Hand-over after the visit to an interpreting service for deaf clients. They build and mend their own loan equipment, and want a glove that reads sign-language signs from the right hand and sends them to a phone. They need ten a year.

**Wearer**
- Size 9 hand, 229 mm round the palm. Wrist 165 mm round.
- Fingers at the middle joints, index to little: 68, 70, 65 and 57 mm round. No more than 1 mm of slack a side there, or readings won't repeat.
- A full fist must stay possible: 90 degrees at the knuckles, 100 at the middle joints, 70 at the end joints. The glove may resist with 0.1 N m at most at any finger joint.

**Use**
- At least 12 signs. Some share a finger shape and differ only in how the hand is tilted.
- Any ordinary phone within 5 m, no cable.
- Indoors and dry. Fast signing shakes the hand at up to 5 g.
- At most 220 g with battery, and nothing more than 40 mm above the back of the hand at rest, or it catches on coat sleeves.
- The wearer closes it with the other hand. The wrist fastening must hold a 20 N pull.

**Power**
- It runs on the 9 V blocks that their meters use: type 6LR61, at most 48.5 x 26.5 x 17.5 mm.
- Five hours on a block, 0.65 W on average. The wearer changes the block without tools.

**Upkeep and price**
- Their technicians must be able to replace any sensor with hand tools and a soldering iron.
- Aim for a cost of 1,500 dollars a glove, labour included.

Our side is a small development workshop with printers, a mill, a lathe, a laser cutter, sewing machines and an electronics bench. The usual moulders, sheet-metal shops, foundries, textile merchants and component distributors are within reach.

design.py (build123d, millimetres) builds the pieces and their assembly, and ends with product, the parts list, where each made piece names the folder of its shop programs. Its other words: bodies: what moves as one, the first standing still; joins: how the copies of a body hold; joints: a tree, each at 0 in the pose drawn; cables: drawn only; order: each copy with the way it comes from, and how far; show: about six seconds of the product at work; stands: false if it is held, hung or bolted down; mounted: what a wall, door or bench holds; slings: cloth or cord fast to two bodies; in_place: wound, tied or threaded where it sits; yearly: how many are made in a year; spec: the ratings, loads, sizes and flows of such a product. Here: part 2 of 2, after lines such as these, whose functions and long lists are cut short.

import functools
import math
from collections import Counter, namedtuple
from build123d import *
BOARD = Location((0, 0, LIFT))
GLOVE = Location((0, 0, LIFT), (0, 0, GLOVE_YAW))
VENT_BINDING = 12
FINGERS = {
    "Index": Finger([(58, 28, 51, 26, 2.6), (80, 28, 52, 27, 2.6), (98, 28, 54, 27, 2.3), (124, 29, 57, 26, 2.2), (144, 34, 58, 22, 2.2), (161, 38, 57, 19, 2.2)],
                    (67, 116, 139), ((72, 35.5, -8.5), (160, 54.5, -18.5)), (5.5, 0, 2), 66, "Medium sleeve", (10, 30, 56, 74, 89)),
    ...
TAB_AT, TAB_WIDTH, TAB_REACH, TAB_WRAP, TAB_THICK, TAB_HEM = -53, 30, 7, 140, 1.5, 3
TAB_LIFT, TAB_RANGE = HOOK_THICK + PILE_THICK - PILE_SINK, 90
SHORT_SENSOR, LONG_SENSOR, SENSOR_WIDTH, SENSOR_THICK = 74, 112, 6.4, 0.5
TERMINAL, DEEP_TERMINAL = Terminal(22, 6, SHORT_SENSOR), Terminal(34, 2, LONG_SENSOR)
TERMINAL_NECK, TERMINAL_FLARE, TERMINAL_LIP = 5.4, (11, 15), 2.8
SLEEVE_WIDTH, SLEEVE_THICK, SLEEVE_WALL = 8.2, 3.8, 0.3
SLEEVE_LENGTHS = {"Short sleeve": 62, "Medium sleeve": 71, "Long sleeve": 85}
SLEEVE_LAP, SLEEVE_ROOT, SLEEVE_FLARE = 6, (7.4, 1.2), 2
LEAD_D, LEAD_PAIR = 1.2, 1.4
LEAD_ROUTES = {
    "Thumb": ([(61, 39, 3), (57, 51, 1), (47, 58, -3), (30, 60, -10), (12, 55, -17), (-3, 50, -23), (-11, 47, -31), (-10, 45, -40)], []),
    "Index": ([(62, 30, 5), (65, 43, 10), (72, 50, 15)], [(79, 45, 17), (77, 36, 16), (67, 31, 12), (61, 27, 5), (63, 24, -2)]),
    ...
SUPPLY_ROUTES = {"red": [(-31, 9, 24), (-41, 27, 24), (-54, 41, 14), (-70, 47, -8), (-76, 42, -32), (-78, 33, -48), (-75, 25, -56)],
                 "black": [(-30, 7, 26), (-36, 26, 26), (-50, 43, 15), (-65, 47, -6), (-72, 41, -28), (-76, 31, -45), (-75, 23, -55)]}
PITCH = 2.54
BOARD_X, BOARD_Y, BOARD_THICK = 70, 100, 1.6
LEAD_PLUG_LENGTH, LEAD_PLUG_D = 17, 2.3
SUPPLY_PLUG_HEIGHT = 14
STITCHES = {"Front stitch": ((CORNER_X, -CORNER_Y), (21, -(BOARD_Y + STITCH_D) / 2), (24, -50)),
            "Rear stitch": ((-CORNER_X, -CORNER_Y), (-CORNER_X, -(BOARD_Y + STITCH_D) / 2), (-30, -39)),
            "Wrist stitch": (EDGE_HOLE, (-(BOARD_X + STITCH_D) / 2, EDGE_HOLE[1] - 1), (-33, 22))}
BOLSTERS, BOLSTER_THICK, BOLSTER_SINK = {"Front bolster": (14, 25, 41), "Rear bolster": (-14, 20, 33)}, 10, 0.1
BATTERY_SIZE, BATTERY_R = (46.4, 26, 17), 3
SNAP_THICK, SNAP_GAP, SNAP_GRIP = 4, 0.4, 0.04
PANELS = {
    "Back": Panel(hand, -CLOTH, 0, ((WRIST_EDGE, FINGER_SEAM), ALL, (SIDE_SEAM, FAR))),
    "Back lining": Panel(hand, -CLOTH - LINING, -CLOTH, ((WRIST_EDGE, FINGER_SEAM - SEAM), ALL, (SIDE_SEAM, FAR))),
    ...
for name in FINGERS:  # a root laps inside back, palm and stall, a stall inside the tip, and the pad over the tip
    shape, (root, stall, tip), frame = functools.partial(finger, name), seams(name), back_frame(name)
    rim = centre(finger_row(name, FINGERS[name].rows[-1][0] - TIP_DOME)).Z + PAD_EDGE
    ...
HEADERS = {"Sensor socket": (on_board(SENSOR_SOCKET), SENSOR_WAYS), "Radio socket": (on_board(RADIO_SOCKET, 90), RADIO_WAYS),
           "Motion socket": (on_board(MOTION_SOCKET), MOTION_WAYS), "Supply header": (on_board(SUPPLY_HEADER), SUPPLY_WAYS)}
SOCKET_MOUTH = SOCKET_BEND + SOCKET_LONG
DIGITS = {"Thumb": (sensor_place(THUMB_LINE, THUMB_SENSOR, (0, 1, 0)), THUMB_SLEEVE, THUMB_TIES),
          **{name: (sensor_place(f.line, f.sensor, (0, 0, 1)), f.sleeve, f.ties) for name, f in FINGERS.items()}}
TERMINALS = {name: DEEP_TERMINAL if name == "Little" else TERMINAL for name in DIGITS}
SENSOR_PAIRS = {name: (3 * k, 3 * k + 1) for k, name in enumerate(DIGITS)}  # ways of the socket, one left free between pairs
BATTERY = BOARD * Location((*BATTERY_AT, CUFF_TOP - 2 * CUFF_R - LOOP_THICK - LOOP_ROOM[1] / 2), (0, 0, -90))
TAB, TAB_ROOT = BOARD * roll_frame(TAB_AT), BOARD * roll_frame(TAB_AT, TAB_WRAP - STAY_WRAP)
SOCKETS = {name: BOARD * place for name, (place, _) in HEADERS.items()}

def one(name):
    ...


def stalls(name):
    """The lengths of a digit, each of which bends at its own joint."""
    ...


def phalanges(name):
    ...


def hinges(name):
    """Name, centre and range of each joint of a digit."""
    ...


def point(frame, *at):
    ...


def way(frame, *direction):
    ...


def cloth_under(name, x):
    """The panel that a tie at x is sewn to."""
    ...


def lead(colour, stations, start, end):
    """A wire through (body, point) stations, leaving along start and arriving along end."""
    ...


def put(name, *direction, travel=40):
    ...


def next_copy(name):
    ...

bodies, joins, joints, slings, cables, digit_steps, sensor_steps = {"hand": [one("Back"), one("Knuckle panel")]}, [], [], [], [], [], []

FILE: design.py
for name, (place, kind, ties) in DIGITS.items():
    links, lengths, axes = ["hand", *phalanges(name)], stalls(name), hinges(name)
    along, outward = Vector(way(place, 1, 0, 0)), way(place, 0, 0, 1)
    link_at = lambda x: links[sum((point(place, x, 0, 0) - point(GLOVE, at)).dot(along) > 0 for _, at, _ in axes)]
    across = way(place, 0, 1, 0) if name == "Thumb" else way(GLOVE, 0, 1, 0)
    ahead = list(along) if name == "Thumb" else way(GLOVE, 1, 0, 0)
    lining, lined_root = one(f"{name} lining"), f"lined {name.lower()} root"
    if name in FINGERS:  # the root is drawn over the lining on its last
        digit_steps.append({"group": lined_root, "steps": [{"put": [lining]}, put(f"{name} root", *ahead, travel=120)]})
    for on, moves, before, length, (joint, at, turn) in zip(links, links[1:], [one("Heel" if name == "Thumb" else "Back"), *lengths], lengths, axes):
        bodies[moves] = [length]
        joins.append([before, length, "sew"])
        joints.append({"name": joint, "type": "hinge", "on": on, "moves": moves, "at": list(point(GLOVE, at)), "axis": across,
                       "range": [0, turn], "flexes": length, "holds_by": "hand"})
        digit_steps.append({"put": [f"@{lined_root}" if length == one(f"{name} root") else length], "from": ahead, "travel": 40})
    red, pad = f"{name} back", "Thumb grip" if name == "Thumb" else f"{name} pad"
    fixed = ["Index root back", "Index patch"] if name == "Index" else []
    under = one("Heel" if name == "Thumb" else "Index patch" if fixed else f"{name} root")
    bodies[links[1]] += map(one, fixed)
    bodies[links[-2 if fixed else -3]].append(one(red))
    bodies[links[-1]].append(one(pad))
    joins += [[one(panel), lengths[0], "sew"] for panel in fixed] + [[one(red), under, "sew"], [one(pad), lengths[-1], "sew"]]
    if name == "Thumb":
        joins.append([lengths[0], one("Palm"), "sew"])
        felts = "Thumb stall lining", "Thumb tip lining"
        for felt, link, length in zip(felts, links[1:], lengths):
            bodies[link].append(one(felt))
            joins.append([one(felt), length, "sew"])
        digit_steps.insert(-1, put(felts[0], *(along - Vector(outward) * 0.2)))  # through the open end of the stall, before the tip
        digit_steps.append(put(felts[1], *(-Vector(outward)), travel=15))  # through the open side of the tip, before the grip
    else:
        joins += [[lengths[0], one("Palm lining"), "sew"], [one(red), lengths[-2], "sew"]]  # the root is sewn through the lining to the palm
        slings.append([one(red), links[1], links[-1]])  # topstitched all along, up to the seam of the tip
        bodies[links[-2]].append(lining)
        joins += [[lining, length, "sew"] for length in lengths]  # sewn flat round its mouth, and tacked at both laps and at the fingertip
        slings.append([lining, links[1], links[-1]])
    digit_steps += [put(pad, *(-Vector(outward)), travel=15), *(put(panel, *outward, travel=30) for panel in (*fixed, red))]

    # The strip is fast at its root only. The red sleeve is fast there and at the last tie; the ties between guide it as it stretches
    terminal_sizes, deep = TERMINALS[name], TERMINALS[name] is DEEP_TERMINAL
    strip_copy, terminal_copy = next_copy("Long bend sensor" if deep else "Bend sensor"), next_copy("Deep terminal sleeve" if deep else "Terminal sleeve")
    sleeve_copy, knots = next_copy(kind), [next_copy("Anchor tie" if x < TERMINAL_FLARE[0] else "Tie") for x in ties]
    anchored = link_at(ties[0])
    bodies[anchored].append(terminal_copy)
    bodies[links[-2]] += [strip_copy, sleeve_copy]  # both span several links, count with the one under their middle and follow the curl
    slings += [[copy, anchored, links[-1]] for copy in (strip_copy, sleeve_copy)]
    joins += [[terminal_copy, strip_copy, "press"], [terminal_copy, sleeve_copy, "press"]]  # shrunk on by heat
    joins += [[knots[0], terminal_copy, "tie"], [knots[-1], sleeve_copy, "tie"]]
    for knot, x in zip(knots, ties):
        cloth = one(cloth_under(name, point(GLOVE.inverse() * place, x, 0, 0).X))
        next(copies for copies in bodies.values() if cloth in copies).append(knot)
        joins.append([knot, cloth, "sew"])
    sensor_steps += [{"group": f"{name.lower()} sensor", "steps": [{"put": [strip_copy]}, {"put": [sleeve_copy], "from": list(along), "travel": 100},
                                                                   {"put": [terminal_copy], "from": list(-along), "travel": 40}]},
                     {"put": [f"@{name.lower()} sensor"], "from": outward, "travel": 30}, {"put": knots, "in_place": "tied"}]

    route = [(body, point(BOARD, at)) for body, spots in zip(("hand", anchored), LEAD_ROUTES[name]) for at in spots]
    for colour, pin, side in zip(("red", "black"), SENSOR_PAIRS[name], (1, -1)):
        plug = point(SOCKETS["Sensor socket"], SOCKET_MOUTH + LEAD_PLUG_LENGTH, -pin * PITCH, PITCH / 2)
        tab = point(place, terminal_sizes.inset, side * PITCH / 2, 0)
        spine = [plug, *(at for _, at in route), tab]
        beside = [Vector(0, 0, side).cross(b - a).normalized() * LEAD_PAIR / 2 for a, b in zip(spine, spine[2:])]
        cables.append(lead(colour, [("hand", plug), *((body, at + aside) for (body, at), aside in zip(route, beside)), (anchored, tab)], [1, 0, 0], list(along)))

for pin, (colour, spots) in enumerate(SUPPLY_ROUTES.items()):
    ends = point(SOCKETS["Supply header"], 0, -pin * PITCH, PITCH + SUPPLY_PLUG_HEIGHT - 4), point(BATTERY, -SNAP_THICK + 1 + 2 * pin, -BATTERY_SIZE[1] / 2, 0)
    cables.append(lead(colour, [("hand", at) for at in (ends[0], *(point(BOARD, spot) for spot in spots), ends[1])], [0, 0, 1], way(BATTERY, 0, 1, 0)))


def finish_of(name):
    if name.endswith("lining"):
        return "felt", "#1b1a1a fabric" if name.startswith(tuple(FINGERS)) else "#8c8c8c fabric"
    if name.lower().endswith("back"):
        return "fabric", "#b9241a fabric"
    if name.endswith(("Heel", "Palm", "tip", "pad", "Index patch", "grip", "Tab", "stay")):
        return "leather", "#24221f leather"
    return "fabric", "#1b1a1a fabric"


def sign(**closed_digits):
    """A hand shape: how far each digit is curled, as a share of its joints' ranges."""
    return {joint: round(turn * closed_digits.get(name.lower(), 0)) for name in DIGITS for joint, _, turn in hinges(name)}


CUT_FLAT = ["Knuckle panel", "Label", "Cuff", "Cuff binding", "Hook patch", "Tab stay", "Tab", "Loop patch", "Tab binding", "Battery loop", "Battery strap"]
TOPSTITCHED = {"Knuckle stitching": "Knuckle panel", "Cuff stitching": "Cuff binding", "Hook stitching": "Hook patch", "Tab stitching": "Tab"}
THREAD_PIECE = {"material": "fabric", "finish": "#a81c16 fabric"}
BLACK = {"material": "PA6", "finish": "black plastic"}
FILM = {"material": "PET", "finish": "#c8862e plastic", "flexible": True}
PLUGS = [f"Lead plug-{k}" for k in range(1, 2 * len(DIGITS) + 1)]
SEWN = [("Back", "Back lining"), ("Palm", "Palm lining"), ("Heel", "Heel lining"), ("Back", "Palm"), ("Back", "Heel"), ("Palm", "Heel"),
        ("Back", "Vent binding"), ("Back", "Knuckle panel"), ("Back", "Label"), ("Back", "Cuff"), ("Heel", "Cuff"),
        ("Cuff", "Cuff binding"), ("Cuff", "Hook patch"), ("Cuff", "Tab stay"), ("Tab stay", "Tab"),
        ("Tab", "Loop patch"), ("Tab", "Tab binding"), ("Cuff", "Battery loop"), ("Cuff", "Battery strap"), ("Battery strap", "Battery loop"), *TOPSTITCHED.items(),
        *(("Back", piece) for piece in (*STITCHES, "Board pad", *BOLSTERS))]
bodies["tab"] = [one(name) for name in ("Tab", "Loop patch", "Tab binding", "Tab stitching")]
joints.append({"name": "closing tab", "type": "hinge", "on": "hand", "moves": "tab", "at": list(point(TAB_ROOT, 0, 0, TAB_LIFT + TAB_THICK / 2)),
               "axis": way(TAB_ROOT, 1, 0, 0), "range": [0, TAB_RANGE], "flexes": one("Tab"), "holds_by": [one("Loop patch"), one("Hook patch")]})

product = {
    "name": "Sign-reading sensor glove",
    "yearly": 10,
    "pieces": {
        **{name: {"folder": name.lower().replace(" ", "_"), "material": finish_of(name)[0], "finish": finish_of(name)[1]} for name in (*PANELS, *CUT_FLAT)},
        **{name: {"folder": name.lower().replace(" ", "_"), "material": "foam", "finish": "black foam"} for name in ("Board pad", *BOLSTERS)},
        "Main board": {"folder": "main_board", "material": "FR4", "finish": "#ab963a plastic"},
        "Bend sensor": {"bought": f"resistive bend sensor {SHORT_SENSOR} mm, 10 to 40 kohm", **FILM},
        "Long bend sensor": {"bought": f"resistive bend sensor {LONG_SENSOR} mm, 10 to 40 kohm", **FILM},
        **{kind: {"bought": f"black heat-shrink tube 6.4 mm, {kind.lower()}", "material": "rubber", "finish": "black rubber"} for kind in ("Terminal sleeve", "Deep terminal sleeve")},
        **{kind: {"bought": f"silicone sleeving 6 x {SLEEVE_WALL} mm, 40 Shore A, red, {length + SLEEVE_LAP} long", "material": "silicone", "finish": "#e2402c rubber"}
           for kind, length in SLEEVE_LENGTHS.items()},
        "Vent binding": {"bought": f"black binding tape {VENT_BINDING} mm", "material": "fabric", "finish": "#1b1a1a fabric"},
        **{name: {"bought": f"black polyester thread, {name.lower()}", "material": "fabric", "finish": "#34322f fabric"} for name in TOPSTITCHED},
        **{name: {"bought": f"red polyester thread, {name.lower()}", **THREAD_PIECE} for name in ("Anchor tie", "Tie", *STITCHES)},
        "Sensor socket": {"bought": "socket strip 1 x 14, 2.54 mm, right angle, 3 A", **BLACK},
        "Radio socket": {"bought": "socket strip 1 x 5, 2.54 mm, right angle, 3 A", **BLACK},
        "Motion socket": {"bought": "socket strip 1 x 5, 2.54 mm, upright, 3 A", **BLACK},
        "Supply header": {"bought": "pin header 1 x 2, 2.54 mm, 3 A", **BLACK},
        "Supply plug": {"bought": "crimp housing 1 x 2 with contacts, 2.54 mm, 3 A", **BLACK},
        "Lead plug": {"bought": "crimp pin 0.64 mm with insulating sleeve", **BLACK},
        "Board edging": {"bought": f"soft rubber edging, U profile for {BOARD_THICK} mm board", "material": "rubber", "finish": "black rubber"},
        "Radio module": {"bought": "HM-10 Bluetooth Low Energy module on 37 x 16 mm carrier, 5 pins, 5 V 40 mA", "material": "FR4", "finish": "#1c4a86 plastic", "grams": 3},
        "Motion module": {"bought": "Pololu MinIMU-9 motion sensor module 3.3 V 6 mA", "material": "FR4", "finish": "#14874a plastic", "grams": 1},
        "Battery": {"bought": "alkaline battery 6LR61, 9 V 0.55 Ah", "finish": "dark grey paint", "grams": 45},
        "Battery snap": {"bought": "snap connector for a 9 V block", "material": "PVC", "finish": "black plastic"},
    },
    "bodies": bodies,
    "joins": [
        *([one(a), one(b), "sew"] for a, b in SEWN), *joins,
        *([one(stitch), one("Main board"), "tie"] for stitch in STITCHES),
        *([one(header), one("Main board"), "solder"] for header in HEADERS),
        *([plug, one("Sensor socket"), "press"] for plug in PLUGS),
        [one("Board edging"), one("Main board"), "glue"],
        [one("Board pad"), one("Main board"), "glue"], *([one("Board pad"), one(name), "glue"] for name in BOLSTERS),  # self-adhesive
        # Pins are held by spring contacts, the snap by its sprung studs and the block by the stretch of its loop; the radio is drawn out
        # with its socket tipped up on its legs
        [one("Radio module"), one("Radio socket"), "press"], [one("Motion module"), one("Motion socket"), "press"],
        [one("Supply plug"), one("Supply header"), "press"], [one("Battery snap"), one("Battery"), "press"], [one("Battery"), one("Battery loop"), "press"],
    ],
    # No drives: the wearer moves every joint. The cloth also lets the fingers spread and the wrist bend, which nothing senses
    "joints": joints,
    "slings": slings,
    # Rails: the 9 V block feeds the board through the supply leads, resettable fuse, switch and diode, 90 mA at most; a low-dropout SPX2920 gives 5 V for the radio
    # (40 mA), an LM1117 3.3 V for the controller, lamps, motion module and dividers (35 mA). Each sensor's red lead brings 3.3 V from the
    # sensor socket, and its black lead returns to a divider and one of the controller's inputs AN0 to AN4. Both modules plug into the board.
    "cables": cables,
    "order": [
        {"put": [one("Back")]}, put("Back lining", 0, 0, -1), put("Vent binding", 0, -1, 0), put("Palm lining", 0, 0, -1), put("Palm", 0, 0, -1),
        put("Label", 0, -1, 0), put("Heel lining", 0, 0, -1), put("Heel", 0, 0, -1), *digit_steps, put("Knuckle panel", 0, 0, 1),
        put("Cuff", -1, 0, 0), put("Cuff binding", -1, 0, 0), put("Hook patch", 0, -1, 1), put("Tab stay", 0, -1, -1),
        {"put": [one(name) for name in TOPSTITCHED if name != "Tab stitching"], "in_place": "threaded"},
        {"group": "tab", "steps": [{"put": [one("Tab")]}, put("Loop patch", 0, 1, -1), put("Tab binding", 0, -1, 0), {"put": [one("Tab stitching")], "in_place": "threaded"}]},
        {"put": ["@tab"], "from": [0, -1, 0], "travel": 40},
        put("Battery loop", 0, 0, -1), *sensor_steps,
        {"put": [one(name) for name in BOLSTERS], "from": [0, 0, 1], "travel": 20}, put("Board pad", 0, 0, 1),
        {"group": "radio", "steps": [{"put": [one("Radio socket")]}, put("Radio module", 0, 1, 0, travel=10)]},
        {"group": "board", "steps": [{"put": [one("Main board")]}, put("Supply header", 0, 0, 1), put("Sensor socket", 0, 0, 1), put("Motion socket", 0, 0, 1),
                                     {"put": ["@radio"], "from": [0, 0, 1], "travel": 20}, put("Motion module", 0, 0, 1),
                                     put("Board edging", 0, 1, 0)]},
        {"put": ["@board"], "from": [0, 0, 1], "travel": 40}, {"put": [one(stitch) for stitch in STITCHES], "in_place": "tied"},
        *({"put": PLUGS[first::2], "from": [1, 0, 0], "travel": 10} for first in (0, 1)),
        put("Battery", 0, 1, 0, travel=60), put("Battery snap", 0, 1, 0), put("Supply plug", 0, 0, 1),
        {"put": [one("Battery strap")], "in_place": "wound"},  # sewn on with the loop and drawn over the snap last; it is pulled aside to change the block
    ],
    "show": [
        {"light": True, "seconds": 0.3},
        {"move": sign(thumb=0.5, index=0.6, middle=0.6, ring=0.6, little=0.6), "seconds": 1.2},
        {"move": sign(thumb=0.5, ring=0.6, little=0.6), "seconds": 1.1},
        {"move": sign(middle=0.6, ring=0.6), "seconds": 1.1},
        {"move": sign(thumb=0.5, middle=0.6, ring=0.6, little=0.6), "seconds": 1.1},
        {"move": sign(), "seconds": 1.2},
    ],
    "stands": False,
    "mounted": [one("Cuff")],  # worn on the right hand, which carries the whole glove
    "spec": {"grams": 160, "volts": 9, "watts": 0.65, "run_hours": 5},
}
